**Hand-over after the visit to the rental company**

The customer rents therapy equipment to clinics and to patients at home. They want a two-axis passive motion machine for the ankle: it moves a strapped-in foot up and down and turns it in and out, while the patient lies or sits. They would take 200 a year.

**Movement**
- Foot 40° up and 60° down; 40° in and 25° out, for either foot.
- Up to 150° a minute on both axes.
- 20 N m rated and 35 N m peak at the up-and-down joint; 10 and 16 N m at the other.
- It reverses when the patient resists. The patient can stop it by hand. The foot stays put if the power fails.

**Fit, set by hand without tools**
- Feet 200 to 280 mm long, ankle axis 65 to 85 mm above the sole.
- At least 80 mm for leg length, 120 mm for height and 80° for the leg's slope, in steps of 15° or finer.

**Loads and handling**
- 150 N on the calf support, 150 N on the ball of the foot.
- Stable on a 5° slope in every setting.
- One person carries it: 15 kg at most, and 850 x 430 x 700 mm in its carrying position.

**Surroundings**
- Indoors, on a floor or firm couch. Wiped with disinfectant between patients; what touches the foot must come off for washing. A spilt drink must not reach the mains.
- 100 to 240 V through a standard detachable IEC cord, 50 W at most. IEC 60601-1 applies, including its 25 mm finger gaps.

**Money and workshop**
- Works cost up to 2,400 euros, tooling up to 12,000 euros in all.
- We are a sheet-metal and machining shop. Our gear cutting stops at plain hobbing, and our deburring drum takes no long or limp pieces.

## Design

**What the ankle asks of the machine**

The hardest case is a patient who pushes on the ball of the foot until the flexion drive stalls at 35 N m. With the ball 128 mm from the joint, that is 35 / 0.128 = 273 N; settings that bring it nearer raise the force, to 35 / 0.073 = 479 N at 73 mm. The foot unit's own weight takes up to 8 N m of the 35, which leaves less for the push. All of it runs through the leg frame and its supports to the base.

**Where the two axes and their drives go**

1. **Flexion is driven from one side of the ankle.** A drive on each side would fill the whole width (2 x 215 = 430 mm), though it would twist less. It would need a third motor and gear set, which the cost aim doesn't allow. The far side gets a plain idler pin. The price is some twist of the footplate.

2. **The second drive sits behind the footplate, on a U-shaped yoke.** An axis along the sole would put a 69 mm deep drive under the heel and limit how low the leg can lie. Here the axis rises through the heel at 75° to the sole. Its 40° give 38° of swing and 10° of roll. Its mechanical range is 40° each way, so it serves both feet; the controller allows 25° outward.

3. **Both drives are the same unit.** Only the output shafts, the cable sockets fitted and the settings of stops and switches differ. At 400 drives a year this nearly halves the kinds of parts.

**Moving slowly and holding without power**

4. **A worm follows a planetary gearmotor.** A planetary head alone would have to carry 35 N m and need a brake. The worm's lead angle is asin(1.6 / 20) = 4.6°, low enough that it should lock itself.
   - Speed: 3,000 rpm / 207 / 32 x 360 = 163° a minute.
   - Gearhead: 20 / (32 x 0.37) = 1.7 N m with a new worm, against its rated 2.5.
   - The wheel has module 1.6 and 32 teeth, 17 mm wide, in bronze. At 20 N m its pitch radius of 25.7 mm gives 779 N and 779 / (π x 1.6 x 17 x 0.125) = 73 MPa at the tooth root. At 35 N m it is 128 MPa. I allow 80 in fatigue and 150 at the peak.
   - The wheel is throated, which our hobbing can't cut, so it is bought.

5. **The worm's thrust stays in one block.** It is 1,363 N at the peak, and a double-row angular-contact bearing takes it both ways. Two 6002 bearings carry the output shaft. The milled gear case and its reaction lug are one piece, so the cosmetic shells carry nothing.

6. **Motor current limits the torque.** The limits are 0.32 A lifting, 0.27 A lowering and 0.18 A for inversion. A slow stroke after each set-up records the free current against the angle; a departure from it reverses the drive. Behind that come limit switches 2° past the range and a steel stop 5° past it.

**Bringing the machine to the leg**

7. **Height: two 280 mm struts swing from 30° to 90°**, which raises the hinge by 280 x (1 − 0.5) = 140 mm. A scissor lift would need many more pivots. Each strut has an arc slot and an M10 clamp bolt 26 mm from its pivot. At 25 kN and a friction of 0.25, one ribbed washer holds 25,000 x 0.25 x 0.026 = 162 N m. With the struts at 50° I estimate 97 N m on the near one at stall, or 97,000 / (5 x 24² / 6) = 202 MPa in its 24 x 5 mm S355 bar. Upright struts, or a ball nearer the joint, bring more: both together can make it about 97 x 479 / 273 = 170 N m, beyond that washer, and 354 MPa, the bar's yield. The struts must be made stronger, worked out for the worst setting, and then tested. The clamp bolts also need a spanner, so index pins must replace them.

8. **Slope: a face-toothed joint with 36 teeth**, so 10° steps over 100°. A plain friction disc would have to hold about 80 N m by hand force alone. A lever on a through rod closes the teeth, and a spring parts them. The lever is tapped right through, and a thin nut near the rod's end keeps it from being wound off.

9. **Leg length: two 13 mm bars slide 100 mm in tubular rails.** The drive side takes the whole reaction: 35 N m alone gives 32 x 35,000 / (π x 13³) = 162 MPa, and I estimate 205 with the overhang. That bar is quenched and tempered 42CrMo4; the idle one is stainless 303. Two dowels, 30.4 mm apart, pass the drive's reaction into its eye at 1.15 kN each.

10. **Foot: the yoke slides 60 mm on its links**, which puts the ankle axis 63 to 120 mm above the liner. The plate slides 60 mm along the sole. The inversion drive is fixed in the yoke's middle, and the links lie 119 mm out, to leave room for a finger beside the turned foot.

**Keeping drinks and disinfectant out**

11. **The mains box is a welded hood, closed from below by a tray without vents.** An earthed partition keeps the mains in front. The supply gives 16 W at most, so a closed box can shed its loss. The liners hold by hook-and-loop tape and pull off in one piece.

12. **The drives' cables plug in at both ends.** One runs from the box up the near strut to the flexion drive, and another in a free loop to the inversion drive. A coiled cord serves the hand controller, whose latching stop button opens the motor relay.

**Making 200 a year on 12,000 euros of tooling**

- Struts, links, yoke, carrier and brackets: laser-cut S355, bent where needed, nickel-plated.
- Front foot arms: 16 x 10 mm steel bar, sawn, tapped and welded to the hood.
- Drive shells: vacuum-formed ABS. Injection moulds for two shells would use up the tooling money.
- Controller case, heel cup and switch cams: sintered PA12, without tools.
- Gear cases, eyes, saddles and bands: milled aluminium 6061. Shafts and idler pin: turned stainless 303.
- Struts and box cover don't suit the deburring drum. Their 0.3 mm edge breaks are milled and brushed.
- Bought: gearmotors, worm wheels, bearings, power supply, display, plugs, knobs and standard hardware.

**Assembly and service**

1. Weld side plates, base tube, cover and foot arms; paint; fit the feet.
2. Fit inlet, sockets and fuse holders to the hood. Wire the tray beside it and screw it in from below.
3. Join the struts with the hinge shaft, spring, rod and lever, set the lever's stop, and bolt them to the box.
4. Add the V bracket, saddles, rails and sling.
5. Build each drive on the bench. The worm is screwed in past the throated wheel. Run the drive in there.
6. Fit slides and yoke, flexion drive, inversion drive, then the foot unit and controller.
7. Plug in the cables, zero both axes, and set the reversing steps against a torque gauge. Repeat the last at each service.

Motor fuses are reached from outside, and either drive unplugs.

**Check against the brief**

What must change below isn't in the model that follows yet. All of it holds up release.

- Movement 40° up, 60° down, and 40° in, 25° out about the drive's axis: met with the rails level. With the rails sloping down, the foot unit can meet the floor, the box or the struts first. The controller therefore stops 25 mm short of whatever the set-up stroke met; I'd ask the customer whether the full movement is needed there.
- Speed 150° a minute: to be tested under load; 163° at the motor's 3,000 rpm leaves 8% for its drop.
- Rated 20 and 10 N m at the joints: reached once run in, but **missed** in the wheels' fatigue allowance. While lifting, the foot unit takes up to 8 N m; a new drive limited to 27 N m then leaves 19 for the ankle until it has run in. Each drive is therefore run in on the bench. Lifting 20 N m besides that weight brings 28 N m, or 102 MPa at the wheel's teeth, above the 80 I allow in fatigue, so their life is to be tested. The wheels must go to module 2, for 102 x (1.6 / 2)² = 65 MPa; 25 mm worms keep the lead angle, and gear cases, bands and shells grow, as the worm moves 9 mm out. How the drive is laid out round them is to be worked out.
- Peaks of 35 and 16 N m: set by the current limits; to be tested on the gauge. In the worst settings the struts are too weak for 35, **missed**, and must be made stronger.
- Reversing on resistance: to be tested. Hand stop: met. Holding without power: to be tested; the lead angle should lock it.
- Feet of 200 to 280 mm: met; the longest has its toes 26 mm over the plate's edge. Ankle height: met, 63 to 120 mm.
- Leg length 100 mm: met. Height 140 mm: range met, setting without tools **missed**, as the clamp bolts need a spanner. Hand-pulled index pins must take their place, still 26 mm from the pivot, as base tube and mains inlet leave no room further out: 170 / 0.026 = 6.5 kN shears an 8 mm pin at 130 MPa. How fine their steps can be is to be worked out. Slope 100° in 10° steps: the 80° asked for are met with the struts upright and the slides in; steeper, lower or further out, the foot unit can meet the floor or the box, which I'd put to the customer too. The frame isn't balanced and must be held while its lever is slack. Damped gas springs, still to be sized, must keep frame and struts from dropping. The lever itself can't be wound off: after 1.7 mm it meets the nut on its rod.
- 150 N on the calf support: met. Each rail bears 75 N down and, as the sling slopes, about 82 N inward, together 111 N 158 mm from its saddle. That is 111 x 158 / 311 mm³ = 56 MPa, or at most about three times that at a screw hole, against 205 for its stainless 304. Stability on 5°: met by my estimate. With the struts upright, the calf's load would lie about 70 mm outside feet under the box, and the machine would tip at 4°. The front feet therefore stand 80 mm further out, on arms from the welded hood. With the machine's own 128 N that adds (150 + 128) x 0.08 = 22 N m against tipping, of which the fifth degree of slope takes about 2.
- 150 N on the ball of the foot: carried, with an estimated 70 N m, or 146 MPa, in the near strut, but the plate gives an estimated 4 to 5.5°, which the angle sensor doesn't see; how the controller must allow for that is to be worked out. Whether the rails' thumb screws then hold the leg length is to be tested; a chained pin can lock the far slide in steps of 20 mm.
- Slope joint: at 80 N m its 45° flanks push apart with up to 80 / 0.014 = 5.7 kN, less friction. Whether the hand lever holds that is to be tested. A ball at 73 mm brings up to 1.75 times as much, for which rod and lever must first be worked out.
- Mass: budget 11 kg; my sum of the pieces is nearer 13. Met as drawn, to be weighed; the changes still to come may add 2 kg at most, and whether they keep to that is to be checked.
- Carrying size: met, 835 x 402 x 605 mm with the struts at 50° and the slides in.
- Cleaning: liners and foot straps come off, met. The sling's open fabric can't be wiped clean, **missed**, and needs a wipeable cover; the ABS shells are to be tested with the disinfectant. Spills: to be tested.
- Mains: met, standard C14 inlet, about 19 W with the supply's loss.
- IEC 60601-1: finger gaps met by my estimate, to be measured. Links 99 mm out would leave 14 mm beside a foot turned by 40°; at 119 mm they leave 14 + 20 x cos 40° = 29 mm. The rest is to be tested.
- Cost: not costed; works cost and tooling must both be added up against their limits. The single flexion drive, twin drive units, bent plate and formed shells serve it.

design.py (build123d, millimetres) builds the pieces and their assembly, and ends with product, the parts list, where each made piece names the folder of its shop programs. Its other words: bodies: what moves as one, the first standing still; joins: how the copies of a body hold; joints: a tree, each at 0 in the pose drawn; after: joints that move first; holds_by: the pair that keeps a setting, or hand, or load; stops: copies that meet at the end of a range; couples: gears, screws, belts and cables; followers: pushed along until they touch; springs: their two ends; cables: drawn only; order: each copy with the way it comes from, and how far; show: about six seconds of the product at work; in_place: wound, tied or threaded where it sits; carries: the load of its use; yearly: how many are made in a year; spec: the ratings, loads, sizes and flows of such a product; turn: leaves its place by turning; drives: what moves each axis; tools: tool points with their payload. Part 1 of 4:

FILE: design.py
"""Two-axis passive motion machine for the ankle."""

import functools
import math

from build123d import *


CLEAR = {2: 2.4, 3: 3.4, 4: 4.5, 5: 5.5, 6: 6.6, 8: 9}  # clearance holes
SUNK = {3: 6.8, 4: 9.1, 5: 11.3}  # countersinks for ISO 10642
PITCH = {2: 0.4, 3: 0.5, 4: 0.7, 5: 0.8, 6: 1, 8: 1.25, 10: 1.5}
LEAD_IN = 0.5
EDGE_BREAK = 0.3  # on the struts and the box's cover, which don't go in the tumbler
BAR_T, BAR_BEND = 5, 6.5  # steel plate of struts, links and brackets, and its inside bend radius
HEAVY_T, HEAVY_BEND = 8, 12  # the same for the two bars that carry the foot
WASHER_T = 1.6

# Base
TUBE_D, TUBE_WALL = 18, 1.5
LOOP_X, LOOP_Y, LOOP_Z, LOOP_R, LOOP_END = (-22, 582), 178, 22, 70, 62
FOOT_D, FOOT_PITCH, FOOT_PILOT = 15, 276, 3.3
FEET = [(sum(LOOP_X) / 2 + i * FOOT_PITCH / 2, j * LOOP_Y) for i in (-1, 1) for j in (-1, 1)] + [(LOOP_X[1], 0)]

# Electronics box: cover and side plates are one seamless hood, and a closed tray shuts it from below
BOX_FRONT, BOX_REAR, BOX_Y, BOX_SHELF = -171, -7, 70, 53
BOX_ROOF = [(BOX_FRONT, 88), (-129, 96), (-50, BOX_SHELF), (BOX_REAR, BOX_SHELF)]
COVER_T, COVER_BENDS = 1, [6, 6, 3, 3]
SIDE_T, SIDE_FLANGE = 3, 22
TRAY_Z, TRAY_T = 4, 2
DECK = TRAY_Z + TRAY_T
TRAY_SCREWS = [(x, j * 55) for x in (-145, -45) for j in (-1, 1)]
# The front feet stand on arms from the hood, 80 further out than they could under the box, so that the calf's load doesn't tip the machine
FOOT_ARM, FOOT_ARM_X = (16, 10), (-244, -120)  # wide, high
ARM_FEET = [(-236, j * (BOX_Y + FOOT_ARM[0] / 2)) for j in (-1, 1)]
COVER_SCREW_Y, COVER_SCREW_Z, COVER_SCREW_X = 54, 70, -19  # two in the front, two in the shelf
LIP_Z, EAR_W = 25, 13  # the tray's lips and ears
PLATE_SIZE, PLATE_Z, PLATE_T = (96, 34), 33, 0.8  # rating plate
FUSES, FUSE_HOLE = [(-30, j * 26) for j in (-1, 1)], 12.5
SOCKET_Y, SOCKET_Z, SOCKET_HOLE = (-36, -4), 24, 12.2  # drives, controller
INLET_AT, INLET_CUT = (-134, 60), (48, 28)  # panel cut-out of an IEC 60320 C14 module
STANDOFF_H, CLINCH_HOLE = 8, 4.2  # for self-clinching M3 standoffs and nuts
BOARD_Z, PCB_T = TRAY_Z + STANDOFF_H, 1.6
SUPPLY_X, SUPPLY_SIZE, SUPPLY_PITCH = -139, (51, 76, 24), (44.5, 69.9)  # a 2 x 3 inch supply
MAIN_X, MAIN_SIZE, MAIN_PITCH = -72, (68, 94), (59, 85)
MAIN_PLUGS = [(-27, -28), (27, -22), (27, 12), (27, 29.5)]  # supply, drives, controller, motors' fuses
EARTH_AT, FRAME_EARTH = (-22, 12), (-125, BOX_Y, 30)
# An earthed partition on the tray keeps all that carries mains in the front of the box
PARTITION_X, PARTITION_T, PARTITION_TOP, PARTITION_SCREWS = -109, 1.5, 82, [(-100, j * 24) for j in (-1, 1)]
GROMMETS, GROMMET_HOLE = [(PARTITION_X, y, 34) for y in (-30, 50)], 10  # 24 V, earth
FLANGE_NOTCHES, NOTCH_Y = [(BOX_FRONT, 16), (PARTITION_X + PARTITION_T / 2, 7), (BOX_REAR, 44)], BOX_Y - 3 * SIDE_T  # middle and length; the tray's ears and the partition pass here

# Struts
LIFT_AT, LIFT_ANGLE, LIFT_LIMITS = (-66, 42), 50, (30, 90)
STRUT_L, STRUT_W, STRUT_EYE = 280, 24, 34
STRUT_Y = BOX_Y + WASHER_T  # inner face
SECTOR_R, SECTOR_W = 26, 22
LIFT_BOLT, LIFT_BOLT_L, SLEEVE_D, CLAMP_WASHER_D = 10, 20, 16, 22  # pivots and clamps
WELD_NUT_HOLE = 12.5  # DIN 929 M10

# Tilt hinge; z runs along its axis toward the drive side
BOSS_D, BOSS_Z, MESH_Z, RELEASE = 34, 38, 54, 1.5
FACE_TEETH, FACE_TIP, FACE_BORE = 36, 0.45, 22
PIVOT_D, PIVOT_BORE, PIVOT_FLAT, JOURNAL_D = 22, 8.5, 9.5, 14
SPRING_SEATS = (9, 3)  # depth in the shaft's head and in the disc
# Two pins in the far strut run in grooves in the shaft's collar
TILT_LIMITS, TILT_PIN_D, TILT_PIN_L, TILT_PIN_R, TILT_GROOVE, FAR_COLLAR = (-20, 80), 4, 10, 11.5, (4.4, 5.5), 8
CAP_D, CAP_T, CAP_EDGE, ROD_L = 28, 4, 1.5, 196
LEVER_H, LEVER_ROOM = 30, 1.7  # the room between the lever and the nut that keeps it on the rod

# Leg frame; its origin is on the tilt axis
FRAME_SLOPE = 3
RAIL_Y, RAIL_Z, RAIL_X, RAIL_D, RAIL_WALL = 130, 128, (-256, 44), 18, 1.6
VEE_W, VEE_FOOT, VEE_SHOULDER, VEE_SCREW_PITCH, VEE_THREAD = 34, 26, 116, (18, 22), 12.5
VEE_SEAT = 40  # the shaft is as thick as its boss over this length, for a flat 28 wide
SADDLE_L, SADDLE_W, SADDLE_Z, SADDLE_PITCH = 24, 26, (-20, 15), 13
HOLDER_SCREW_Z, HOLDER_THREAD = (-14, 11), 6
HOLDER_T, HOLDER_BAR, HOLDER_LEG, HOLDER_DROP = 1.5, (-80, 18), (-47, -3), 83.5  # the bar between its cheeks
HOLDER_DEPTH, HOLDER_LIP, HOLDER_SHELF = 35, 12, 22  # the controller stands upright in it, its cord beside the shelf
SLING_X, SLING_L, SLING_Z, SLING_FLAT, SLING_R, SLING_T = -158, 146, 66, 58, 42, 5
SLING_TOP, BORDER_W, BORDER_T, BORDER_SEAM = 121, 13, 3, 2  # two padded rolls at each end, with a seam between them
WEB_T, WEB_WIDE, WEB_NARROW, WEB_PITCH = 1.5, 38, 25, 106
ANKLE_X, TRAVEL = 90, 100
SLIDE_D, SLIDE_L, SLIDE_IN = 13, 240, 29
GUIDE_D, GUIDE_L, GUIDE_FLANGE_T = 15, 10, 2  # each slide runs in a bush in the rail's reamed mouth
GLIDE_D, GLIDE_L = 14.4, 10  # and on a glide at its tail, which has room in the tube as it is drawn
GROOVE_W, GROOVE_FLOOR = 4.4, 2.6  # a fixed screw runs in this groove, and keeps the slide in
EYE_W, EYE_D, EYE_TAIL, EYE_SCREWS = 20, 27, ANKLE_X - RAIL_X[1] - GUIDE_FLANGE_T, (-23, -37)
EYE_ROUND, EYE_ROUND_D, EYE_FLAT = 30, 19, 8  # the far eye's tail carries on the rail's line, with a flat underneath for its screws
# The eye under the flexion drive is wider, for two dowels that take the drive's reaction: 1.2 kN each at 35 N m
DRIVE_EYE_W, TORQUE_DOWELS, TORQUE_DOWEL_D, TORQUE_DOWEL_L, DOWEL_SEAT = 32, [(-17, 11), (-38, -11)], 5, 16, 4.99
# The bracket slips over them with a reamed hole and a slot that points at it, so their distance may be 0.4 off; the torque bears on the slot's flanks
DOWEL_HOLE, DOWEL_SLOT = 5.02, (6, 5.04)
BUSH_D, BUSH_FLANGE, BUSH_FLANGE_T, IDLER_SPIGOT = 22, 26, 0.8, 10

# Controller
PAD_X, PAD_SIZE, PAD_R, PAD_EDGE, PAD_WALL, PAD_SPLIT = -164, (160, 96, 32), 16, 9, 2.5, 14
SCREEN, SCREEN_X, DISPLAY = (109, 66), 6, (121, 76, 5)
PAD_SCREWS = [(i * 71, j * 35) for i in (-1, 1) for j in (-1, 1)]
PAD_BOARD, PAD_BOARD_PITCH, PAD_BOARD_Z = (84, 56), (75, 47), 10.5
PAD_PLUGS = [(-38.5, 4), (38.5, 0), (-22, 24.5)]  # cord, display, stop button
PAD_SOUND_X, PAD_SOUND_Z = range(0, 31, 5), 19  # the sounder's holes in the far side
PAD_CORD_AT, PAD_CORD_HOLE = (14, PAD_SPLIT), 7  # the boot is laid between the halves
PAD_STOP_AT, PAD_STOP_HOLE, PAD_TONGUE = (50, 16), 12.2, (22, 25)  # x, z on the far side, in a tongue of the back half

# Drive; z runs along its axis toward the outer shell, and the arm lies along -x
DRIVE_Y = 179
DRUM_R, ARM_W, ARM_END, BAND_T = 56, 54, -136, 12
ARM_Y = DRUM_R - ARM_W / 2
OUTER_DEPTH, INNER_DEPTH, ARM_DEPTH, SHELL_WALL = 30, 27, 21, 2.1
DRUM_EDGE, ARM_EDGE, SHELL_BLEND, SHELL_DRAFT = 5, 16, 3, 4
SHELL_PCD, NOSE_AT, SHELL_HOLE = 90, (-149, ARM_Y), 20
DIMPLE, SPACER_NOSE, SHELL_GAP = 5, 10, 0.15  # the shells sit on spacers, just clear of the band
LUG_X, LUG_Y, LUG_W, LUG_T, LUG_PITCH = -58, -16, 22, 17, 24
BOOT_ANGLES, BOOT_D, BOOT_L, CABLE_D, CORD_D = (245, 330), 9, 26, 5, 4
BOOT_HOLE, BOOT_NECK, BOOT_BAY, SOCKET_NUT_T = 8.1, 5, 18, 2  # for a rear-mounted M8 socket to IEC 61076-2-104

# Gearing
MODULE, TEETH, WORM_D, PRESSURE, BACKLASH = 1.6, 32, 20, 20, 0.15
LEAD_ANGLE = math.degrees(math.asin(MODULE / WORM_D))
LEAD = round(math.pi * MODULE / math.cos(math.radians(LEAD_ANGLE)), 2)
WHEEL_R = MODULE * TEETH / 2 / math.cos(math.radians(LEAD_ANGLE))
WORM_Y = round(WHEEL_R + WORM_D / 2, 1)
WORM_L, WORM_CREST, WORM_PHASE = 26, 20, 180
WHEEL_W, WHEEL_D, WHEEL_WEB, WHEEL_WEB_D = 17, 58, 10, 38  # the rim stands out on both sides of the web
WHEEL_HUB, WHEEL_HUB_D, WHEEL_BOSS_D, WHEEL_BORE = (-10, 7), 23, 30, 15.03
GEARHEAD, MOTOR_RPM, MOTOR_D, MOTOR_L, MOTOR_PCD, MOTOR_BOSS, MOTOR_SHAFT = 207, 3000, 32, 88, 26, 16, (6, 11)
BEARING_OUT, BEARING_THRUST, BEARING_TIP = (15, 32, 9, 20.4), (10, 26, 12, 15), (8, 19, 6, 11.5)  # 6002, 3000, 698: bore, outside, width, inner ring
THRUST_X, TIP_X = -18, 14  # the bearings' faces toward the worm
CASE_H, CASE_R, CASE_TOP, CASE_NOSE, CASE_BEVEL = 36, 39, 50.7, 27, (16, 6)
WELL_D, SHOULDER_D, WORM_BORE, SLEEVE_BORE = 61, 27, 24, 22.5
RIM_ROOM = 1  # round the wheel's rim, which runs in a groove in the well's floor
EAR_PCD, EAR_ANGLES, EAR_D, CASE_FILLET = 90, (25, 166, 225, 300), 11, 4.2  # the ears carry band and shells only
LID_T, LID_PCD, LID_ANGLES, LID_BOSS, LID_PILOT = 3, 69.5, (30, 150, 270), (40, 6), 2
MOTOR_PLATE, MOTOR_PLATE_PITCH = (30, 36, 12), (24, 30)
TANG, TANG_D, COUPLING_D, COUPLING_X, GRUB_X = (4, 4), 8, 14, (-48.5, -35.8), -44.5
SHAFT_D, COLLAR_D, TAIL_D, TAIL_FLATS, TAIL_Z, CLIP_T = 15, 18, 12, 10, (19, 24.5), 1.3
KEY_W, KEY_L, KEY_SEAT, KEY_WAY, WHEEL_KEY_Z = 5, 18, 4.5, 9.8, -5.5  # two square-ended DIN 6885 keys in each hub bear under 50 MPa at 20 N m
HUB_D, HUB_L, HUB_PCD = 38, 20, 28
FLEX_RANGE, TILT_RANGE = 50, 40  # each way from the middle
STOP_DISC_R, STOP_D, STOP_L, STOP_BEYOND, SHIM_T = 29, 5, 14, 5, 1
GREASE_AT, GREASE_HOLE = (0, 22), 5
SHAFT_HOLE = SHAFT_D + 0.1
PIN_SEAT = STOP_D + 0.05  # the stop pin is set in retaining compound
CAM_R, CAM_LIFT, CAM_RAMP, CAM_T, SWITCH_ANGLE, SWITCH_R, SWITCH_PITCH = 18.5, 2.2, 15, 3, 60, 25.5, 6.5
SENSOR_BOARD, SENSOR_Y, SENSOR_GAP, SENSOR_POSTS = (58, 42), 14, 9, [(-24, 0), (24, 0), (0, 29)]  # the sensor hangs under its board, 0.75 over the magnet
JOINT_PLUGS = [(-25.3, 12.6), (25.3, 12.6), (-25.3, 27.1), (10.5, -3.3)]  # feed, next drive, motor, switches

# Yoke and foot; the yoke's origin is where both axes cross, x along the inversion axis
YOKE_DROP, LINK_W, LINK_Y, HUB_BOSS = 25, 25, 119, 40  # LINK_Y: the links' outer faces, a finger's room from the turned foot
LINK_L, LINK_STUD_X, LINK_STUD_L, LINK_STUD_D, DEPTH_RANGE = 192, (121, 180), 22, 6, (-60, 0)
YOKE_X, YOKE_W, YOKE_T, YOKE_BEND = (111, 270), 28, 6, 9
# The foot's drive is fixed in the yoke's middle
SWIVEL_STUD, SWIVEL_STUD_D = 30, 8
CLAMP_SIZE, CLAMP_PITCH, CLAMP_GAP = (50, 52, 12), (36, 40), 0.4  # along the yoke, across it and thick
SLOT_PLAY = 0.3
DRIVE_ROLL, BRACKET_W, BRACKET_Z = 35, 30, 38
DRIVE_S = YOKE_X[1] - YOKE_T - HEAVY_T - BRACKET_Z
CARRIER_Z = -35  # the carrier's face toward its drive
HEEL_AT, SOLE_LEAN = (134, 8), 15  # the inversion axis runs up through the heel, so the foot swings in and out as its sole rolls
SOLE_L, SOLE_W, SOLE_T, HEEL_R, SOLE_WAIST, SOLE_BALL, TOE_RISE, TOE_R = 260, 112, 6, 48, 58, 155, 26, 22
LINER_T = 10
CUP_WALL, CUP_SPAN, CUP_HIGH, CUP_LOW, CUP_FLANGE, CUP_LINER_T = 3, 100, 70, 26, 14, 6
CUP_SCREW_R, CUP_SCREW_ANGLES, CUP_FLANGE_SPAN = 40, (105, 150, 210, 255), 88
CARRIER_W, CARRIER_KNEE, CARRIER_X, STUD_X = 30, 32, (54, 184), (128, 164)
HEEL_RANGE = (-55, 5)  # sets the flexion axis 22 to 82 from the heel's end; each 10 that the yoke is slid in takes 2.6 off that
HEEL_SLOT = [x + travel for x, travel in zip(STUD_X, HEEL_RANGE)]
STAPLE_X, STAPLE_Y, STAPLE_Z, STAPLE_D, STAPLE_THREAD = (53, 158), 39, -32, 5, 8
WAIST_X, WAIST_Y = (101, 165), 51  # the liner's step
RECESS_X, RECESS_Y = (58, WAIST_X[1]), 44  # the plate is cut back under its liner, and both under the instep strap
INSTEP_X, INSTEP_SLACK, ANKLE_STRAP_X, ANKLE_STRAP_Z, ANKLE_STRAP_L, ANKLE_STRAP_RISE = 115, 18, 74, 34, 140, 7
TAB_L, TAB_FALL = 80, 33
TAPE_X, TAPE_SIZE, TAPE_T = 130, (220, 50), 0.5  # hook-and-loop tape holds the liners, which pull off as one to be washed or changed
LINER_Z = 2 * TAPE_T
LINER_TOP = LINER_Z + LINER_T


def polar(radius, angle):
    return radius * math.cos(math.radians(angle)), radius * math.sin(math.radians(angle))


def corners(points, radii):
    """Turns the corner points of a centre line into its bends: (x, y, radius), negative to the right."""
    points, bends = [Vector(*p) for p in points], []
    for a, b, c, r in zip(points, points[1:], points[2:], radii):
        back, on = (a - b).normalized(), (c - b).normalized()
        centre = b + (back + on).normalized() * (r / math.sin(math.radians(back.get_angle(on)) / 2))
        bends.append((centre.X, centre.Y, math.copysign(r, on.cross(back).Z)))
    return [(points[0].X, points[0].Y, 0), *bends, (points[-1].X, points[-1].Y, 0)]


def headings(path):
    """The direction of each straight between the bends of a centre line."""
    return [math.degrees(math.atan2(b[1] - a[1], b[0] - a[0]) - math.asin((b[2] - a[2]) / math.dist(a[:2], b[:2]))) for a, b in zip(path, path[1:])]


def strip(path, t):
    """The section of a bent strip, t thick, about a centre line of straights and bends."""
    ways, edges, ends = headings(path), [], []
    for side in (t / 2, -t / 2):
        at = lambda c, way: Vector(c[0], c[1]) + Vector(*polar(c[2] + side, way - 90))
        edges += [Edge.make_line(at(a, way), at(b, way)) for a, b, way in zip(path, path[1:], ways)]
        for c, come, go in zip(path[1:], ways, ways[1:]):
            turn = (go - come) % 360 if c[2] > 0 else -((come - go) % 360)
            edges.append(Edge.make_three_point_arc(at(c, come), at(c, come + turn / 2), at(c, go)))
        ends.append((at(path[0], ways[0]), at(path[-1], ways[-1])))
    face = Face(Wire(edges + [Edge.make_line(a, b) for a, b in zip(*ends)]))
    return face if face.normal_at().Z > 0 else -face


def turned(*steps, bore=0, chamfers=(LEAD_IN, LEAD_IN), mouth=0):
    """The half section of a turned piece on Plane.XZ; a step is (diameter, from z, to z); mouth: the chamfer at each end of the bore."""
    points = [p for d, z0, z1 in steps for p in ((d / 2, z0), (d / 2, z1))]
    (r0, z0), (r1, z1), (c0, c1) = points[0], points[-1], chamfers
    first = [(r0 - c0, z0), (r0, z0 + c0)] if c0 else [points[0]]
    last = [(r1, z1 - c1), (r1 - c1, z1)] if c1 else [points[-1]]
    r = bore / 2
    inside = [(r + mouth, z1), (r, z1 - mouth), (r, z0 + mouth), (r + mouth, z0)] if mouth else [(r, z1), (r, z0)]
    return Plane.XZ * Face(Wire.make_polygon([*first, *points[1:-1], *last, *inside]))


def drill(d, places, way, depth, point=False, mouth=0):
    """Holes from each place along way; point: ending in the drill's cone; mouth: a 90 degree countersink that wide."""
    top = [(mouth / 2, 0), (d / 2, (mouth - d) / 2)] if mouth else [(d / 2, 0)]
    tip = [(d / 2, depth), (0, depth + (0.182 * d if point else 0))]
    tool = Solid.revolve(Plane.XZ * Face(Wire.make_polygon([(0, 0), *top, *tip])), 360, Axis.Z)
    add([Plane(origin=p, z_dir=way) * tool for p in places], mode=Mode.SUBTRACT)


def tap(d, places, way, depth):
    """Blind tapped holes: the thread to depth, the core hole three pitches further."""
    drill(d, places, way, depth)
    drill(round(d - PITCH[d], 1), places, way, depth + 3 * PITCH[d], point=True)


def threads(d, places, way, depth, male=False):
    return [{"male": male, "d": d, "pitch": PITCH[d], "from": list(p), "to": list(Vector(p) + Vector(way) * depth)} for p in places]


X, Y, Z = Vector(1, 0, 0), Vector(0, 1, 0), Vector(0, 0, 1)
LOW = (Align.CENTER, Align.CENTER, Align.MIN)
HIGH = (Align.CENTER, Align.CENTER, Align.MAX)


def grid(pitch, x=0):
    return [(x + i * pitch[0] / 2, j * pitch[1] / 2) for i in (-1, 1) for j in (-1, 1)]


def at_z(points, z):
    return [(x, y, z) for x, y in points]


# ---------------------------------------------------------------- base and box

LOOP_PATH = [(LOOP_X[0], -LOOP_END), (LOOP_X[0], -LOOP_Y), (LOOP_X[1], -LOOP_Y), (LOOP_X[1], LOOP_Y), (LOOP_X[0], LOOP_Y), (LOOP_X[0], LOOP_END)]
STANDOFFS = grid(SUPPLY_PITCH, SUPPLY_X) + grid(MAIN_PITCH, MAIN_X)
CLAMP_AT, LOOP_HOLE = (LIFT_AT[0] + SECTOR_R, LIFT_AT[1]), TUBE_D + 0.2
COVER_SCREWS = [[(x, j * COVER_SCREW_Y, z) for j in (-1, 1)] for x, z in ((BOX_FRONT, COVER_SCREW_Z), (COVER_SCREW_X, BOX_SHELF))]


def make_base_loop():
    with BuildPart() as loop:
        with BuildLine():
            FilletPolyline(*LOOP_PATH, radius=LOOP_R)
        with BuildSketch(Plane(origin=LOOP_PATH[0], z_dir=-Y)):
            Circle(TUBE_D / 2)
            Circle(TUBE_D / 2 - TUBE_WALL, mode=Mode.SUBTRACT)
        sweep()
        drill(FOOT_PILOT, at_z(FEET, -TUBE_D / 2), Z, TUBE_D / 2)
    return loop.part


def make_foot_arm():
    """z = 0 is its underside, on the rubber foot."""
    with BuildPart() as arm:
        with BuildSketch() as outline:
            with Locations((sum(FOOT_ARM_X) / 2, 0)):
                Rectangle(FOOT_ARM_X[1] - FOOT_ARM_X[0], FOOT_ARM[0])
            fillet(outline.vertices().group_by(Axis.X)[0], 5)
        extrude(amount=FOOT_ARM[1])
        drill(4, [(ARM_FEET[0][0], 0, 0)], Z, FOOT_ARM[1])
    return arm.part


def box_outline(inset):
    """The box from the side, inset from the cover's outside."""
    with BuildSketch(mode=Mode.PRIVATE) as outline:
        Polygon((BOX_FRONT, -50), (BOX_REAR, -50), *BOX_ROOF[::-1], align=None)
        for point, r, outward in zip(BOX_ROOF, COVER_BENDS, (1, 1, 0, 1)):
            fillet(outline.vertices().sort_by_distance(point)[0], r + outward * COVER_T)
        if inset:
            offset(amount=-inset)
    return outline.sketch


def flange_holes(side):
    return at_z([p for p in TRAY_SCREWS if p[1] * side > 0], DECK)


def weld_nut_holes(side):
    return [(x, side * BOX_Y, z) for x, z in (LIFT_AT, CLAMP_AT)]


def side_plate(side):
    """side: -1 toward the drive, 1 on the far side, where the mains comes in."""
    face = Plane(origin=(0, side * BOX_Y, 0), x_dir=X, z_dir=-Y)
    root = DECK + 2 * SIDE_T
    with BuildPart() as plate:
        with BuildSketch(face):
            add(box_outline(COVER_T))
            with Locations((0, root)):
                Rectangle(1000, 500, align=(Align.CENTER, Align.MIN), mode=Mode.INTERSECT)
            if side > 0:
                with Locations(INLET_AT):
                    RectangleRounded(*INLET_CUT, 1.5, mode=Mode.SUBTRACT)
        extrude(amount=side * SIDE_T)
        y = side * (BOX_Y - SIDE_T / 2)
        path = corners([(y, root + 1), (y, DECK + SIDE_T / 2), (side * (BOX_Y - SIDE_FLANGE), DECK + SIDE_T / 2)], [1.5 * SIDE_T])
        with BuildSketch(Plane.YZ.offset(BOX_FRONT + COVER_T)):
            add(strip(path, SIDE_T))
        extrude(amount=BOX_REAR - BOX_FRONT - 2 * COVER_T)
        with BuildSketch(Plane.XY.offset(DECK)):
            for x, length in FLANGE_NOTCHES:
                with Locations((x, 0)):
                    Rectangle(length, 2 * NOTCH_Y)
        extrude(amount=SIDE_T, mode=Mode.SUBTRACT)
        drill(WELD_NUT_HOLE, weld_nut_holes(side), -side * Y, SIDE_T)
        drill(LOOP_HOLE, [(LOOP_X[0], side * BOX_Y, LOOP_Z)], -side * Y, SIDE_T)
        drill(3, flange_holes(side), Z, SIDE_T)
        if side > 0:
            drill(4, [FRAME_EARTH], -Y, SIDE_T)
    return plate.part


def make_near_side():
    return side_plate(-1)


def make_far_side():
    return side_plate(1)


def make_tray():
    front, rear, mid = BOX_FRONT + COVER_T + TRAY_T / 2, BOX_REAR - COVER_T - TRAY_T / 2, TRAY_Z + TRAY_T / 2
    lip_y, top = NOTCH_Y - 0.5, BOX_SHELF - COVER_T - TRAY_T / 2
    with BuildPart() as tray:
        with BuildSketch(Plane.XZ):
            add(strip(corners([(front, COVER_SCREW_Z + 7), (front, mid), (rear, mid), (rear, top), (COVER_SCREW_X - 7, top)], [1.5 * TRAY_T] * 3), TRAY_T))
        extrude(amount=lip_y, both=True)
        with Locations(((front + rear) / 2, 0, mid)):
            Box(rear - front - 5 * TRAY_T, 2 * BOX_Y, TRAY_T)
        with Locations((front, 0, LIP_Z), (rear, 0, SOCKET_Z - 10)):  # ears rise from both lips to the cover's screws; the rear lip dips under the sockets
            Box(40, 2 * (lip_y - EAR_W), 100, align=LOW, mode=Mode.SUBTRACT)
        drill(3, at_z(PARTITION_SCREWS, TRAY_Z), Z, TRAY_T)
        drill(CLEAR[3], at_z(TRAY_SCREWS, TRAY_Z), Z, TRAY_T)
        drill(CLINCH_HOLE, at_z(STANDOFFS, TRAY_Z), Z, TRAY_T)
        drill(CLEAR[4], at_z([EARTH_AT], TRAY_Z), Z, TRAY_T)
        drill(CLINCH_HOLE, COVER_SCREWS[0], X, COVER_T + TRAY_T)
        drill(CLINCH_HOLE, COVER_SCREWS[1], -Z, COVER_T + TRAY_T)
    return tray.part


def make_partition():
    """Its foot reaches under the main board."""
    x, foot, (toe, y) = PARTITION_X + PARTITION_T / 2, DECK + PARTITION_T / 2, PARTITION_SCREWS[1]
    above = DECK + 3 * PARTITION_T
    with BuildPart() as partition:
        with Locations((x, 0, DECK + 0.5)):
            Box(PARTITION_T, 2 * (NOTCH_Y - 0.5), PARTITION_TOP - DECK - 0.5, align=LOW)
        with Locations((x, 0, above)):  # bend relief
            Box(PARTITION_T, 2 * (y + 8 + PARTITION_T), above, align=HIGH, mode=Mode.SUBTRACT)
        with BuildSketch(Plane.XZ):
            add(strip(corners([(x, above), (x, foot), (toe + 6, foot)], [1.5 * PARTITION_T]), PARTITION_T))
        extrude(amount=y + 8, both=True)
        drill(CLEAR[3], at_z(PARTITION_SCREWS, DECK), Z, PARTITION_T)
        drill(GROMMET_HOLE, GROMMETS, X, PARTITION_T)
    return partition.part


def make_box_cover():
    with BuildPart() as cover:
        with BuildSketch(Plane.XZ):
            add(box_outline(0))
            with Locations((0, DECK)):
                Rectangle(1000, 500, align=(Align.CENTER, Align.MIN), mode=Mode.INTERSECT)
        extrude(amount=BOX_Y, both=True)
        chamfer(cover.edges().filter_by(Plane.XZ) + cover.edges().filter_by(Axis.Y).group_by(Axis.Z)[0], EDGE_BREAK)
        with BuildSketch(Plane.XZ):
            add(box_outline(COVER_T))
        extrude(amount=BOX_Y, both=True, mode=Mode.SUBTRACT)
        drill(FUSE_HOLE, at_z(FUSES, BOX_SHELF), -Z, COVER_T)
        drill(SOCKET_HOLE, [(BOX_REAR, y, SOCKET_Z) for y in SOCKET_Y], -X, COVER_T)
        drill(CLEAR[3], COVER_SCREWS[0], X, COVER_T)
        drill(CLEAR[3], COVER_SCREWS[1], -Z, COVER_T)
    return cover.part


def make_rating_plate():
    with BuildPart() as plate:
        with BuildSketch():
            RectangleRounded(*PLATE_SIZE, 3)
        extrude(amount=PLATE_T)
    return plate.part


def circuit_board(size, holes, d, y=0):
    with BuildPart() as board:
        with BuildSketch():
            with Locations((0, y)):
                RectangleRounded(*size, 3)
            with Locations(*holes):
                Circle(d / 2, mode=Mode.SUBTRACT)
        extrude(amount=PCB_T)
    return board.part


def make_main_board():
    return circuit_board(MAIN_SIZE, grid(MAIN_PITCH), 3.2)


# ---------------------------------------------------------------- struts and tilt hinge

PIN_TURN, PIN_HOLE = FRAME_SLOPE - LIFT_ANGLE, TILT_PIN_D + 0.05
TILT_PINS = [polar(TILT_PIN_R, a) for a in (0, 180)]
STRUT_OUT = STRUT_Y + BAR_T
# The tooth disc is welded to the near strut. To free the teeth the whole frame slides toward the far strut, until its collar meets it
COLLAR_Z, JOURNAL_END = RELEASE - STRUT_Y, -STRUT_OUT - 0.2
VEE_SCREWS = [(x, PIVOT_FLAT, z) for x, z in grid(VEE_SCREW_PITCH)]
STRUT_PIN_HOLES = [(STRUT_L + x, y, 0) for x, y in (polar(TILT_PIN_R, PIN_TURN + a) for a in (0, 180))]  # in the near strut they take plug welds


def strut_blank():
    low, high = LIFT_LIMITS
    arc = Edge.make_three_point_arc(*(polar(SECTOR_R, -a) for a in (high, (low + high) / 2, low)))
    with BuildPart() as strut:
        with BuildSketch():
            with Locations((STRUT_L / 2, 0)):
                SlotCenterToCenter(STRUT_L, STRUT_W)
            with Locations((STRUT_L, 0)):
                Circle(STRUT_EYE / 2)
            Circle(STRUT_EYE / 2 - 1)
            SlotArc(arc, SECTOR_W)
            Polygon((-SECTOR_W / 2, 0), (-SECTOR_W / 2, -SECTOR_R), polar(SECTOR_R, -low), (SECTOR_R, 0), align=None)
            SlotArc(arc, LIFT_BOLT + SLOT_PLAY, mode=Mode.SUBTRACT)
        extrude(amount=BAR_T)
        drill(SLEEVE_D, [(0, 0, 0)], Z, BAR_T)
        drill(JOURNAL_D, [(STRUT_L, 0, 0)], Z, BAR_T)
        drill(PIN_HOLE, STRUT_PIN_HOLES, Z, BAR_T)
    return strut.part


def make_strut():
    with BuildPart() as strut:
        add(strut_blank())
        chamfer([edge for face in strut.faces().filter_by(Plane.XY) for edge in face.outer_wire().edges()], EDGE_BREAK)
    return strut.part


# The pivot bolt draws this sleeve tight, and the strut turns on it
PIVOT_SLEEVE, PIVOT_SLEEVE_BORE = [(22, 0, WASHER_T), (SLEEVE_D - 0.05, WASHER_T, WASHER_T + BAR_T + 0.3)], LIFT_BOLT + 0.2
PIVOT_OUT, PIVOT_WASHER_T = BOX_Y + PIVOT_SLEEVE[1][2], 2


def make_pivot_sleeve():
    with BuildPart() as sleeve:
        revolve(turned(*PIVOT_SLEEVE, bore=PIVOT_SLEEVE_BORE, chamfers=(0, 0.3)), Axis.Z)
    return sleeve.part


# The ends of a 90 degree face tooth's root: radius, and depth behind the plane of the mesh
FACE_ROOTS = [(r, r * math.tan(math.pi / FACE_TEETH / 2) + 0.01) for r in (FACE_BORE / 2 - 1, BOSS_D / 2 + 1)]


def cut_face_teeth(way, start):
    """Radial V grooves in the face that looks along way (1 or -1)."""
    ends = []
    for r, depth in FACE_ROOTS:
        root = MESH_Z - way * depth
        ends.append(Wire.make_polygon([(r, 0, root), (r, 1.3, root + way * 1.3), (r, -1.3, root + way * 1.3)]))
    groove = Solid.make_loft(ends, ruled=True)
    for half in (0, 1):
        add([Rot(0, 0, start + k * 360 / FACE_TEETH) * groove for k in range(half, FACE_TEETH, 2)], mode=Mode.SUBTRACT)


PIVOT_STEPS = [(JOURNAL_D - 0.08, JOURNAL_END, COLLAR_Z), (BOSS_D, COLLAR_Z, COLLAR_Z + FAR_COLLAR), (PIVOT_D, COLLAR_Z + FAR_COLLAR, -VEE_SEAT / 2),
               (BOSS_D, -VEE_SEAT / 2, VEE_SEAT / 2), (PIVOT_D, VEE_SEAT / 2, BOSS_Z), (BOSS_D, BOSS_Z, MESH_Z + FACE_TIP)]
DISC_STEPS = [(BOSS_D, MESH_Z - FACE_TIP, STRUT_Y), (JOURNAL_D - 0.05, STRUT_Y, STRUT_OUT - 0.2)]
PIVOT_FLAT_L = 2 * (VEE_FOOT + 1)


def tilt_grooves():
    low, high = TILT_LIMITS
    with BuildSketch(mode=Mode.PRIVATE) as grooves:
        for start in (0, 180):
            SlotArc(Edge.make_three_point_arc(*(polar(TILT_PIN_R, start + a) for a in (low, (low + high) / 2, high))), TILT_GROOVE[0])
    return grooves.sketch


def make_pivot_shaft():
    with BuildPart() as shaft:
        revolve(turned(*PIVOT_STEPS, bore=PIVOT_BORE, chamfers=(LEAD_IN, 0)), Axis.Z)
        drill(FACE_BORE, [(0, 0, MESH_Z + FACE_TIP)], -Z, FACE_TIP + SPRING_SEATS[0])
        with Locations((0, PIVOT_FLAT, 0)):
            Box(BOSS_D, BOSS_D, PIVOT_FLAT_L, align=(Align.CENTER, Align.MIN, Align.CENTER), mode=Mode.SUBTRACT)
        tap(5, VEE_SCREWS, -Y, VEE_THREAD)
        with BuildSketch(Plane.XY.offset(COLLAR_Z)):
            add(tilt_grooves())
        extrude(amount=TILT_GROOVE[1], mode=Mode.SUBTRACT)
        cut_face_teeth(1, 0)
    return shaft.part


def make_tooth_disc():
    with BuildPart() as disc:
        revolve(turned(*DISC_STEPS, bore=8, chamfers=(0, LEAD_IN)), Axis.Z)
        drill(FACE_BORE, [(0, 0, MESH_Z - FACE_TIP)], Z, FACE_TIP + SPRING_SEATS[1])
        cut_face_teeth(-1, 180 / FACE_TEETH)
    return disc.part


def make_hinge_cap():
    with BuildPart() as cap:
        revolve(turned((CAP_D, 0, CAP_T), bore=8, chamfers=(0, CAP_EDGE)), Axis.Z)
    return cap.part


SPRING_D, SPRING_WIRE, SPRING_L, SPRING_FREE = 18, 1.8, sum(SPRING_SEATS), 21


def make_release_spring():
    with BuildPart() as spring:
        Cylinder(SPRING_D / 2, SPRING_L, align=LOW)
        Cylinder(SPRING_D / 2 - SPRING_WIRE, SPRING_L, align=LOW, mode=Mode.SUBTRACT)
    return spring.part


# ---------------------------------------------------------------- leg frame

VEE_TOP, SADDLE_BORE = RAIL_Z + SADDLE_Z[0], RAIL_D + 0.15
SADDLE_SCREWS = [(i * SADDLE_PITCH / 2, 0) for i in (-1, 1)]
VEE_TOP_HOLES, VEE_TOP_HOLE = [(x, j * RAIL_Y, VEE_TOP) for j in (-1, 1) for x, _ in SADDLE_SCREWS], 5.1  # close, to line the saddles up
VEE_FOOT_HOLES = [(x, z, y) for x, y, z in VEE_SCREWS]
HOLDER_SCREWS = [(0, SADDLE_W / 2, z) for z in HOLDER_SCREW_Z]
CHAIN_AT = (44, -19)  # the chain's hole in the holder
LOCK_X, LOCK_D, LOCK_PITCH = 27, 4.2, 20  # the tethered pin goes through the far rail and its slide here
GUIDE_SEAT = GUIDE_L + 2


def make_vee_bracket():
    low, high = PIVOT_FLAT + BAR_T / 2, VEE_TOP - BAR_T / 2
    half = [(VEE_FOOT, low), (VEE_SHOULDER, high), (RAIL_Y + RAIL_D / 2, high)]
    with BuildPart() as vee:
        with BuildSketch(Plane.YZ):
            add(strip(corners([(-y, z) for y, z in half[::-1]] + half, [BAR_BEND + BAR_T / 2] * 4), BAR_T))
        extrude(amount=VEE_W / 2, both=True)
        drill(CLEAR[5], VEE_FOOT_HOLES, Z, BAR_T)
        drill(VEE_TOP_HOLE, VEE_TOP_HOLES, -Z, BAR_T)
    return vee.part


def make_saddle():
    low, high = SADDLE_Z
    with BuildPart() as saddle:
        with BuildSketch(Plane.YZ):
            with Locations((0, (low + high) / 2)):
                RectangleRounded(SADDLE_W, high - low, 2)
        extrude(amount=SADDLE_L / 2, both=True)
        for way in (X, -X):
            drill(SADDLE_BORE, [-way * SADDLE_L / 2], way, SADDLE_L / 2, mouth=SADDLE_BORE + 2 * LEAD_IN)
        drill(5, at_z(SADDLE_SCREWS, low), Z, -low)
        drill(5, [(0, 0, high)], -Z, high)
        drill(4, [(0, -SADDLE_W / 2, 0)], Y, SADDLE_W / 2)
        tap(3, HOLDER_SCREWS, -Y, HOLDER_THREAD)
    return saddle.part


def make_rail():
    with BuildPart() as rail:
        with BuildSketch(Plane.YZ.offset(RAIL_X[0])):
            Circle(RAIL_D / 2)
            Circle(RAIL_D / 2 - RAIL_WALL, mode=Mode.SUBTRACT)
        extrude(amount=RAIL_X[1] - RAIL_X[0])
        drill(GUIDE_D, [(RAIL_X[1], 0, 0)], -X, GUIDE_SEAT)
        drill(CLEAR[5], [(0, 0, RAIL_D / 2)], -Z, RAIL_D / 2)
        drill(CLEAR[4], [(0, -RAIL_D / 2, 0)], Y, RAIL_D / 2)
        drill(LOCK_D, [(LOCK_X, -RAIL_D / 2, 0)], Y, RAIL_D)
    return rail.part


SLIDE_X = (SLIDE_IN - EYE_TAIL - SLIDE_L, SLIDE_IN - EYE_TAIL)  # from the flexion axis
SLIDE_RUN, GLIDE_THREAD = (-ANKLE_X - TRAVEL, -ANKLE_X), 8  # what passes the saddle's screws
EYE_SOCKET = SLIDE_D + 0.05
SLIDE_SCREWS, IDLER_SLIDE_SCREWS = [(x, -SLIDE_D / 2, 0) for x in EYE_SCREWS], [(x, 0, -SLIDE_D / 2) for x in EYE_SCREWS]
LOCK_HOLES = [(LOCK_X - ANKLE_X - out, -SLIDE_D / 2, 0) for out in range(0, TRAVEL + 1, LOCK_PITCH)]


def slide_groove():
    """Its inner end meets the M4 stop screw at full length; at the other, the eye is home first."""
    return Pos(sum(SLIDE_RUN) / 2 + 1, 0) * SlotOverall(TRAVEL + 4 + 2, GROOVE_W, mode=Mode.PRIVATE)


def slide_bar():
    with BuildPart() as slide:
        with BuildSketch(Plane.YZ.offset(SLIDE_X[0])):
            Circle(SLIDE_D / 2)
        extrude(amount=SLIDE_L)
        with BuildSketch(Plane.XZ.offset(GROOVE_FLOOR)):
            add(slide_groove())
        extrude(amount=SLIDE_D / 2, mode=Mode.SUBTRACT)
        tap(4, [(SLIDE_X[0], 0, 0)], X, GLIDE_THREAD)
    return slide.part


# It takes the drive's whole reaction, so it is of quenched and tempered bar, and round but for the groove on its neutral plane:
# at full length 43 N m at the stall, 205 MPa (235 with side bending) against a proof stress of 900
def make_slide():
    with BuildPart() as slide:
        add(slide_bar())
        drill(5, SLIDE_SCREWS, Y, SLIDE_D)
    return slide.part


def make_idler_slide():
    with BuildPart() as slide:
        add(slide_bar())
        drill(5, IDLER_SLIDE_SCREWS, Z, SLIDE_D)
        drill(LOCK_D, LOCK_HOLES, Y, SLIDE_D)
    return slide.part


GUIDE_STEPS, GUIDE_BORE = [(RAIL_D, -GUIDE_FLANGE_T, 0), (GUIDE_D + 0.08, 0, GUIDE_L)], SLIDE_D + 0.2  # the bore closes by the interference


def make_rail_bush():
    with BuildPart() as bush:
        revolve(turned(*GUIDE_STEPS, bore=GUIDE_BORE, chamfers=(0, 0.3), mouth=0.3), Axis.Z)
    return bush.part


def make_glide():
    with BuildPart() as glide:
        revolve(turned((GLIDE_D, 0, GLIDE_L), chamfers=(LEAD_IN, 1)), Axis.Z)
        drill(CLEAR[4], [(0, 0, GLIDE_L)], -Z, GLIDE_L, mouth=SUNK[4])
    return glide.part


def eye_bores():
    """Cuts the bush's seat, along z, which looks outward, and the slide's socket."""
    drill(BUSH_D, [(0, 0, -EYE_W / 2)], Z, EYE_W, mouth=BUSH_D + 2 * LEAD_IN)
    drill(EYE_SOCKET, [(-EYE_TAIL, 0, 0)], X, SLIDE_IN, mouth=EYE_SOCKET + 2 * LEAD_IN)


EYE_HOLES, DRIVE_EYE_HOLES = [(x, EYE_FLAT, 0) for x in EYE_SCREWS], [(x, 0, EYE_W / 2) for x in EYE_SCREWS]


def eye_tail():
    with BuildSketch(mode=Mode.PRIVATE) as section:
        Circle(EYE_ROUND_D / 2)
        with Locations((0, EYE_FLAT)):
            Rectangle(EYE_W, EYE_W, align=(Align.CENTER, Align.MAX), mode=Mode.INTERSECT)
    return Plane(origin=(-EYE_TAIL, 0, 0), x_dir=-Z, z_dir=X) * section.sketch


def eye_outline(tail):
    with BuildSketch(mode=Mode.PRIVATE) as outline:
        Circle(EYE_D / 2)
        Rectangle(tail, EYE_W, align=(Align.MAX, Align.CENTER))
        fillet(outline.vertices().filter_by(lambda v: -EYE_D / 2 < v.X < 0), 8)
    return outline.sketch


def make_eye():
    with BuildPart() as eye:
        extrude(eye_outline(EYE_TAIL - EYE_ROUND), amount=EYE_W / 2, both=True)
        extrude(eye_tail(), amount=EYE_ROUND, dir=X)
        eye_bores()
        drill(CLEAR[5], EYE_HOLES, -Y, EYE_FLAT)
    return eye.part


def make_drive_eye():
    with BuildSketch() as outline:
        Circle(DRIVE_EYE_W / 2)
        Rectangle(EYE_TAIL, DRIVE_EYE_W, align=(Align.MAX, Align.CENTER))
        fillet(outline.vertices().group_by(Axis.X)[0], 3)
    with BuildPart() as eye:
        extrude(outline.sketch, amount=EYE_W / 2, both=True)
        eye_bores()
        drill(CLEAR[5], DRIVE_EYE_HOLES, -Z, EYE_W / 2)
        drill(DOWEL_SEAT, at_z(TORQUE_DOWELS, EYE_W / 2), -Z, EYE_W)
    return eye.part


BUSH_STEPS, BUSH_BORE = [(BUSH_FLANGE, -BUSH_FLANGE_T, 0), (BUSH_D + 0.08, 0, EYE_W)], COLLAR_D + 0.18  # the bore closes by the interference


def make_bush():
    with BuildPart() as bush:
        revolve(turned(*BUSH_STEPS, bore=BUSH_BORE, chamfers=(0, LEAD_IN), mouth=0.3), Axis.Z)
    return bush.part


IDLER_FLOAT, IDLER_THREAD = 1, 16  # it floats both ways in its bush, so the slides needn't be exactly as far apart as the yoke is wide
IDLER_L = EYE_W + BUSH_FLANGE_T + 2 * IDLER_FLOAT
IDLER_STEPS = [(IDLER_SPIGOT - 0.03, 0.5 - BAR_T, 0), (COLLAR_D, 0, IDLER_L), (25, IDLER_L, IDLER_L + 2.5)]


def make_idler_pin():
    with BuildPart() as pin:
        revolve(turned(*IDLER_STEPS, chamfers=(LEAD_IN, 1)), Axis.Z)
        tap(6, [(0, 0, IDLER_STEPS[0][1])], Z, IDLER_THREAD)
    return pin.part


HOLDER_PAD = (-50, SADDLE_W / 2, 0)  # steadies the bar on the rail


def make_holder():
    """Holds the controller beside the far rail; the origin is on the rail's axis, in the saddle."""
    y, bend, (low, high, top), cheek_l = SADDLE_W / 2 + HOLDER_T / 2, 1.5 * HOLDER_T, (-6, 14, 18), 8
    front = y + HOLDER_T + HOLDER_DEPTH
    with BuildPart() as holder:
        with BuildSketch(Plane.XZ.offset(-y)):
            with Locations((sum(HOLDER_BAR) / 2, (low + high) / 2)):
                Rectangle(HOLDER_BAR[1] - HOLDER_BAR[0] - 2 * cheek_l, high - low)
            with Locations((0, low - 2)):
                Rectangle(16, 30)
            with Locations((CHAIN_AT[0] / 2 - 1.5, CHAIN_AT[1] + 1)):  # the chain's tab
                RectangleRounded(CHAIN_AT[0] + 13, 10, 3)
        extrude(amount=HOLDER_T / 2, both=True)
        with BuildSketch(Plane.XY.offset(low)):  # cheeks, with lips that reach round the controller's front
            for x, inward in zip(HOLDER_BAR, (1, -1)):
                side = x - inward * HOLDER_T / 2
                add(strip(corners([(x + inward * cheek_l, y), (side, y), (side, front), (x + inward * HOLDER_LIP, front)], [bend] * 2), HOLDER_T))
        extrude(amount=top - low)
        with Locations((sum(HOLDER_LEG) / 2, y, low)):
            Box(HOLDER_LEG[1] - HOLDER_LEG[0], HOLDER_T, HOLDER_DROP + low - 4 * HOLDER_T, align=HIGH)
        with BuildSketch(Plane.YZ.offset(HOLDER_LEG[0])):  # the shelf, with its lip
            add(strip(corners([(y, low), (y, -HOLDER_DROP), (front, -HOLDER_DROP), (front, HOLDER_LIP + 3 - HOLDER_DROP)], [bend] * 2), HOLDER_T))
        extrude(amount=HOLDER_SHELF)
        drill(CLEAR[3], HOLDER_SCREWS, Y, HOLDER_T)
        drill(4, [(CHAIN_AT[0], SADDLE_W / 2, CHAIN_AT[1])], Y, HOLDER_T)
    return holder.part

# A sling strap is sewn round the inner bar of each buckle. From under it a buckle strap goes round the rail's outside and through the buckle, and sets the sling's height.
BUCKLE_BAR, BUCKLE_Y, BUCKLE_Z, BUCKLE_LOCK = 4, 5.5, 13, (11, 13.7)  # from the rail's axis
RAIL_WRAP, BUCKLE_WRAP = RAIL_D / 2 + WEB_T / 2, (BUCKLE_BAR + WEB_T) / 2 + 0.02
SEWN_TAIL, FREE_TAIL, STRAP_SEAM, STRAP_KNEE = 6, 12, 55, 14  # the tails end this far under the rail's axis
SLING_BEND, SLING_AIM = (SLING_FLAT, SLING_Z + SLING_R, SLING_R), (RAIL_Y, RAIL_Z, RAIL_WRAP - WEB_T)


def on_sling(above, short):
    """A point that far above the webbing's slope, and so far short of the far rail."""
    way, (y, z, r) = headings([SLING_BEND, SLING_AIM])[0], SLING_AIM
    return Vector(y, z) + Vector(*polar(r - above, way - 90)) - Vector(*polar(short, way))


def sling_bends(above=0):
    """The far half of the webbing's centre line, or of a line that far above it: under the calf, then up to the rail's inner side."""
    low, high, y = on_sling(0, STRAP_SEAM), on_sling(0, 0), RAIL_Y - RAIL_WRAP
    corner = low + (high - low) * ((y - low.X) / (high.X - low.X))
    return [(y, z, r - above) for y, z, r in (SLING_BEND, corners([low, corner, (y, RAIL_Z)], [STRAP_KNEE])[1])]


def sling_section(half, t):
    return strip([(-y, z, r) for y, z, r in half[::-1]] + half, t)


def through_buckle(side, tail):
    """A strap's way up one side of the far rail (1: the outer), round the buckle's bar and down again."""
    return [(RAIL_Y, RAIL_Z, side * RAIL_WRAP), (RAIL_Y + side * BUCKLE_Y, RAIL_Z + BUCKLE_Z, -side * BUCKLE_WRAP),
            (RAIL_Y, RAIL_Z, -side * (RAIL_WRAP + WEB_T + 0.02)), (RAIL_Y + side * (RAIL_WRAP + WEB_T + 0.02), RAIL_Z - tail, 0)]


def make_sling_strap():
    with BuildPart() as strap:
        with BuildSketch(Plane.YZ):
            add(sling_section(sling_bends() + through_buckle(-1, SEWN_TAIL), WEB_T))
        extrude(amount=WEB_WIDE / 2, both=True)
    return strap.part


def make_buckle_strap():
    start = on_sling(-WEB_T, STRAP_SEAM)
    with BuildPart() as strap:
        with BuildSketch(Plane.YZ):
            add(strip([(start.X, start.Y, 0), *through_buckle(1, FREE_TAIL)], WEB_T))
        extrude(amount=WEB_WIDE / 2, both=True)
    return strap.part


def sling_layer(above, t, width):
    """A layer of the sling, above the webbing."""
    middle = WEB_T / 2 + above + t / 2
    with BuildPart() as layer:
        with BuildSketch(Plane.YZ):
            add(sling_section([*sling_bends(middle), (RAIL_Y - RAIL_WRAP - middle, SLING_TOP, 0)], t))
        extrude(amount=width / 2, both=True)
    return layer.part


def make_sling_pad():
    return sling_layer(0, SLING_T, SLING_L)


def make_sling_border():
    return sling_layer(SLING_T, BORDER_T, BORDER_W)


# ---------------------------------------------------------------- controller

PAD_Z = SLING_Z + WEB_T / 2 + SLING_T + BORDER_T
DISPLAY_Z = PAD_SIZE[2] - PAD_WALL - DISPLAY[2]


def pad_body(inset):
    with BuildPart(mode=Mode.PRIVATE) as body:
        with BuildSketch(Plane.XY.offset(inset)):
            RectangleRounded(PAD_SIZE[0] - 2 * inset, PAD_SIZE[1] - 2 * inset, PAD_R - inset)
        extrude(amount=PAD_SIZE[2] - 2 * inset)
        fillet(body.edges().filter_by(Plane.XY), PAD_EDGE - inset)
    return body.part


def back_half(gap):
    """The room that the back half takes."""
    with BuildPart(mode=Mode.PRIVATE) as room:
        Box(*PAD_SIZE[:2], PAD_SPLIT, align=LOW)
        with Locations((PAD_STOP_AT[0], PAD_SIZE[1] / 2, 0)):
            Box(PAD_TONGUE[0] + 2 * gap, 4 * PAD_WALL, PAD_TONGUE[1] + gap, align=LOW)
    return room.part


def make_controller_back():
    with BuildPart() as back:
        add(pad_body(0))
        add(pad_body(PAD_WALL), mode=Mode.SUBTRACT)
        add(back_half(0), mode=Mode.INTERSECT)
        with Locations(*at_z(PAD_SCREWS, PAD_WALL - 1)):
            Cylinder(4.5, PAD_SPLIT - PAD_WALL + 1, align=LOW)
        with Locations(*at_z(grid(PAD_BOARD_PITCH), 1)):
            Cylinder(3.2, PAD_BOARD_Z - 1, align=LOW)
        drill(6.2, at_z(PAD_SCREWS, 0), Z, PAD_SPLIT - 3)
        drill(3.2, at_z(PAD_SCREWS, 0), Z, PAD_SPLIT)
        drill(2.3, at_z(grid(PAD_BOARD_PITCH), PAD_BOARD_Z), -Z, 8.5)
        drill(PAD_CORD_HOLE, [(-PAD_SIZE[0] / 2, *PAD_CORD_AT)], X, PAD_EDGE)
        drill(PAD_STOP_HOLE, [(PAD_STOP_AT[0], PAD_SIZE[1] / 2, PAD_STOP_AT[1])], -Y, PAD_WALL + 1)
    return back.part


def make_controller_front():
    with BuildPart() as front:
        add(pad_body(0))
        add(pad_body(PAD_WALL), mode=Mode.SUBTRACT)
        add(back_half(0.3), mode=Mode.SUBTRACT)
        with Locations(*at_z(PAD_SCREWS, PAD_SPLIT)):
            Cylinder(3.5, PAD_SIZE[2] - PAD_SPLIT - 2, align=LOW)
        with BuildSketch(Plane.XY.offset(DISPLAY_Z + 2)):  # a rim locates the display
            with Locations((SCREEN_X, 0)):
                Rectangle(DISPLAY[0] - 30, DISPLAY[1] + 4.6)
                Rectangle(DISPLAY[0] + 4.6, DISPLAY[1] - 30)
                Rectangle(DISPLAY[0] + 0.6, DISPLAY[1] + 0.6, mode=Mode.SUBTRACT)
        extrude(amount=DISPLAY[2] - 1)
        with BuildSketch(Plane.XY.offset(PAD_SIZE[2])):
            with Locations((SCREEN_X, 0)):
                RectangleRounded(*SCREEN, 2)
        extrude(amount=-PAD_WALL, mode=Mode.SUBTRACT)
        drill(2.3, at_z(PAD_SCREWS, PAD_SPLIT), Z, 9)
        drill(3, [(x, PAD_SIZE[1] / 2, PAD_SOUND_Z) for x in PAD_SOUND_X], -Y, PAD_WALL + 1)
        drill(PAD_CORD_HOLE, [(-PAD_SIZE[0] / 2, *PAD_CORD_AT)], X, PAD_EDGE)
    return front.part


def make_controller_board():
    return circuit_board(PAD_BOARD, grid(PAD_BOARD_PITCH), 3.2)


# ---------------------------------------------------------------- drive

CASE_Z, BAND_Z, STOP_DISC_Z = CASE_H / 2, BAND_T / 2, WHEEL_HUB[0] - BAR_T
LID_SEAT_Z, SEAT_Z = STOP_DISC_Z - SHIM_T, WHEEL_HUB[1]
BEARING_END, LID_BEARING_END = SEAT_Z + BEARING_OUT[2], LID_SEAT_Z - BEARING_OUT[2]
MOTOR_X = -CASE_R - MOTOR_PLATE[2]
SHELL_SCREWS = [polar(SHELL_PCD / 2, a) for a in (90, 0, 180, 270)]  # the first stands on the gear case, the others on the band
EARS = [polar(EAR_PCD / 2, a) for a in EAR_ANGLES]
LID_SCREWS = [polar(LID_PCD / 2, a) for a in LID_ANGLES]
STOP_PIN_AT = (CASE_R, 0, STOP_DISC_Z + BAR_T / 2)
SWITCH_TURNS = [270 - SWITCH_ANGLE, 270 + SWITCH_ANGLE]
SWITCH_SCREWS = [tuple(Vector(SWITCH_R, j * SWITCH_PITCH / 2).rotate(Axis.Z, a))[:2] for a in SWITCH_TURNS for j in (-1, 1)]
PLATE_SCREWS = [(-CASE_R, WORM_Y + y, z) for y, z in grid(MOTOR_PLATE_PITCH)]
MOTOR_SCREWS = [polar(MOTOR_PCD / 2, a) for a in (45, 135, 225, 315)]
HUB_SCREWS = [polar(HUB_PCD / 2, a) for a in (45, 135, 225, 315)]
BAND_SPACER_HOLES = at_z([*SHELL_SCREWS[1:], NOSE_AT], BAND_Z)
CASE_THREAD, SPACER_THREAD = {2: 5.5, 3: 7.5, 4: 9}, 6  # depth of the gear case's blind threads; those of the shells' spacers end short of the worm's bore
TIP_DEPTH, WORM_DEPTH = CASE_R + TIP_X + BEARING_TIP[2] + 1, CASE_R + TIP_X
RIM_GROOVE, RIM_GROOVE_Z = (WHEEL_WEB_D - 2 * RIM_ROOM, WHEEL_D + 2 * RIM_ROOM), WHEEL_W / 2 + RIM_ROOM
LUG_FACE = LUG_X - LUG_T
BRACKET_HOLES = [(LUG_FACE, LUG_Y, j * LUG_PITCH / 2) for j in (-1, 1)]
LINK_Z = LINK_Y - DRIVE_Y  # the drive link's outer face, from the flexion drive's middle


def case_outline():
    with BuildSketch(mode=Mode.PRIVATE) as outline:
        Polygon((-CASE_R, 0), (CASE_NOSE, 0), (CASE_NOSE, CASE_TOP - CASE_BEVEL[1]), (CASE_NOSE - CASE_BEVEL[0], CASE_TOP), (-CASE_R, CASE_TOP), align=None)
        Circle(CASE_R)
        fillet(outline.vertices().filter_by(lambda v: v.X > 0 and v.Y > 0), 7)
    return outline.sketch


def neck_outline(grow=0):
    """The gear case in the band's plane, where a neck leads out between the shells to the lug."""
    with BuildSketch(mode=Mode.PRIVATE) as outline:
        add(case_outline())
        with Locations((0, LUG_Y)):
            Rectangle(-LUG_FACE, LUG_W, align=(Align.MAX, Align.CENTER))
        fillet(outline.vertices().filter_by(lambda v: LUG_X < v.X < 0 and abs(v.Y - LUG_Y) < LUG_W / 2 + 0.1), CASE_FILLET)
        if grow:
            offset(amount=grow)
    return outline.sketch
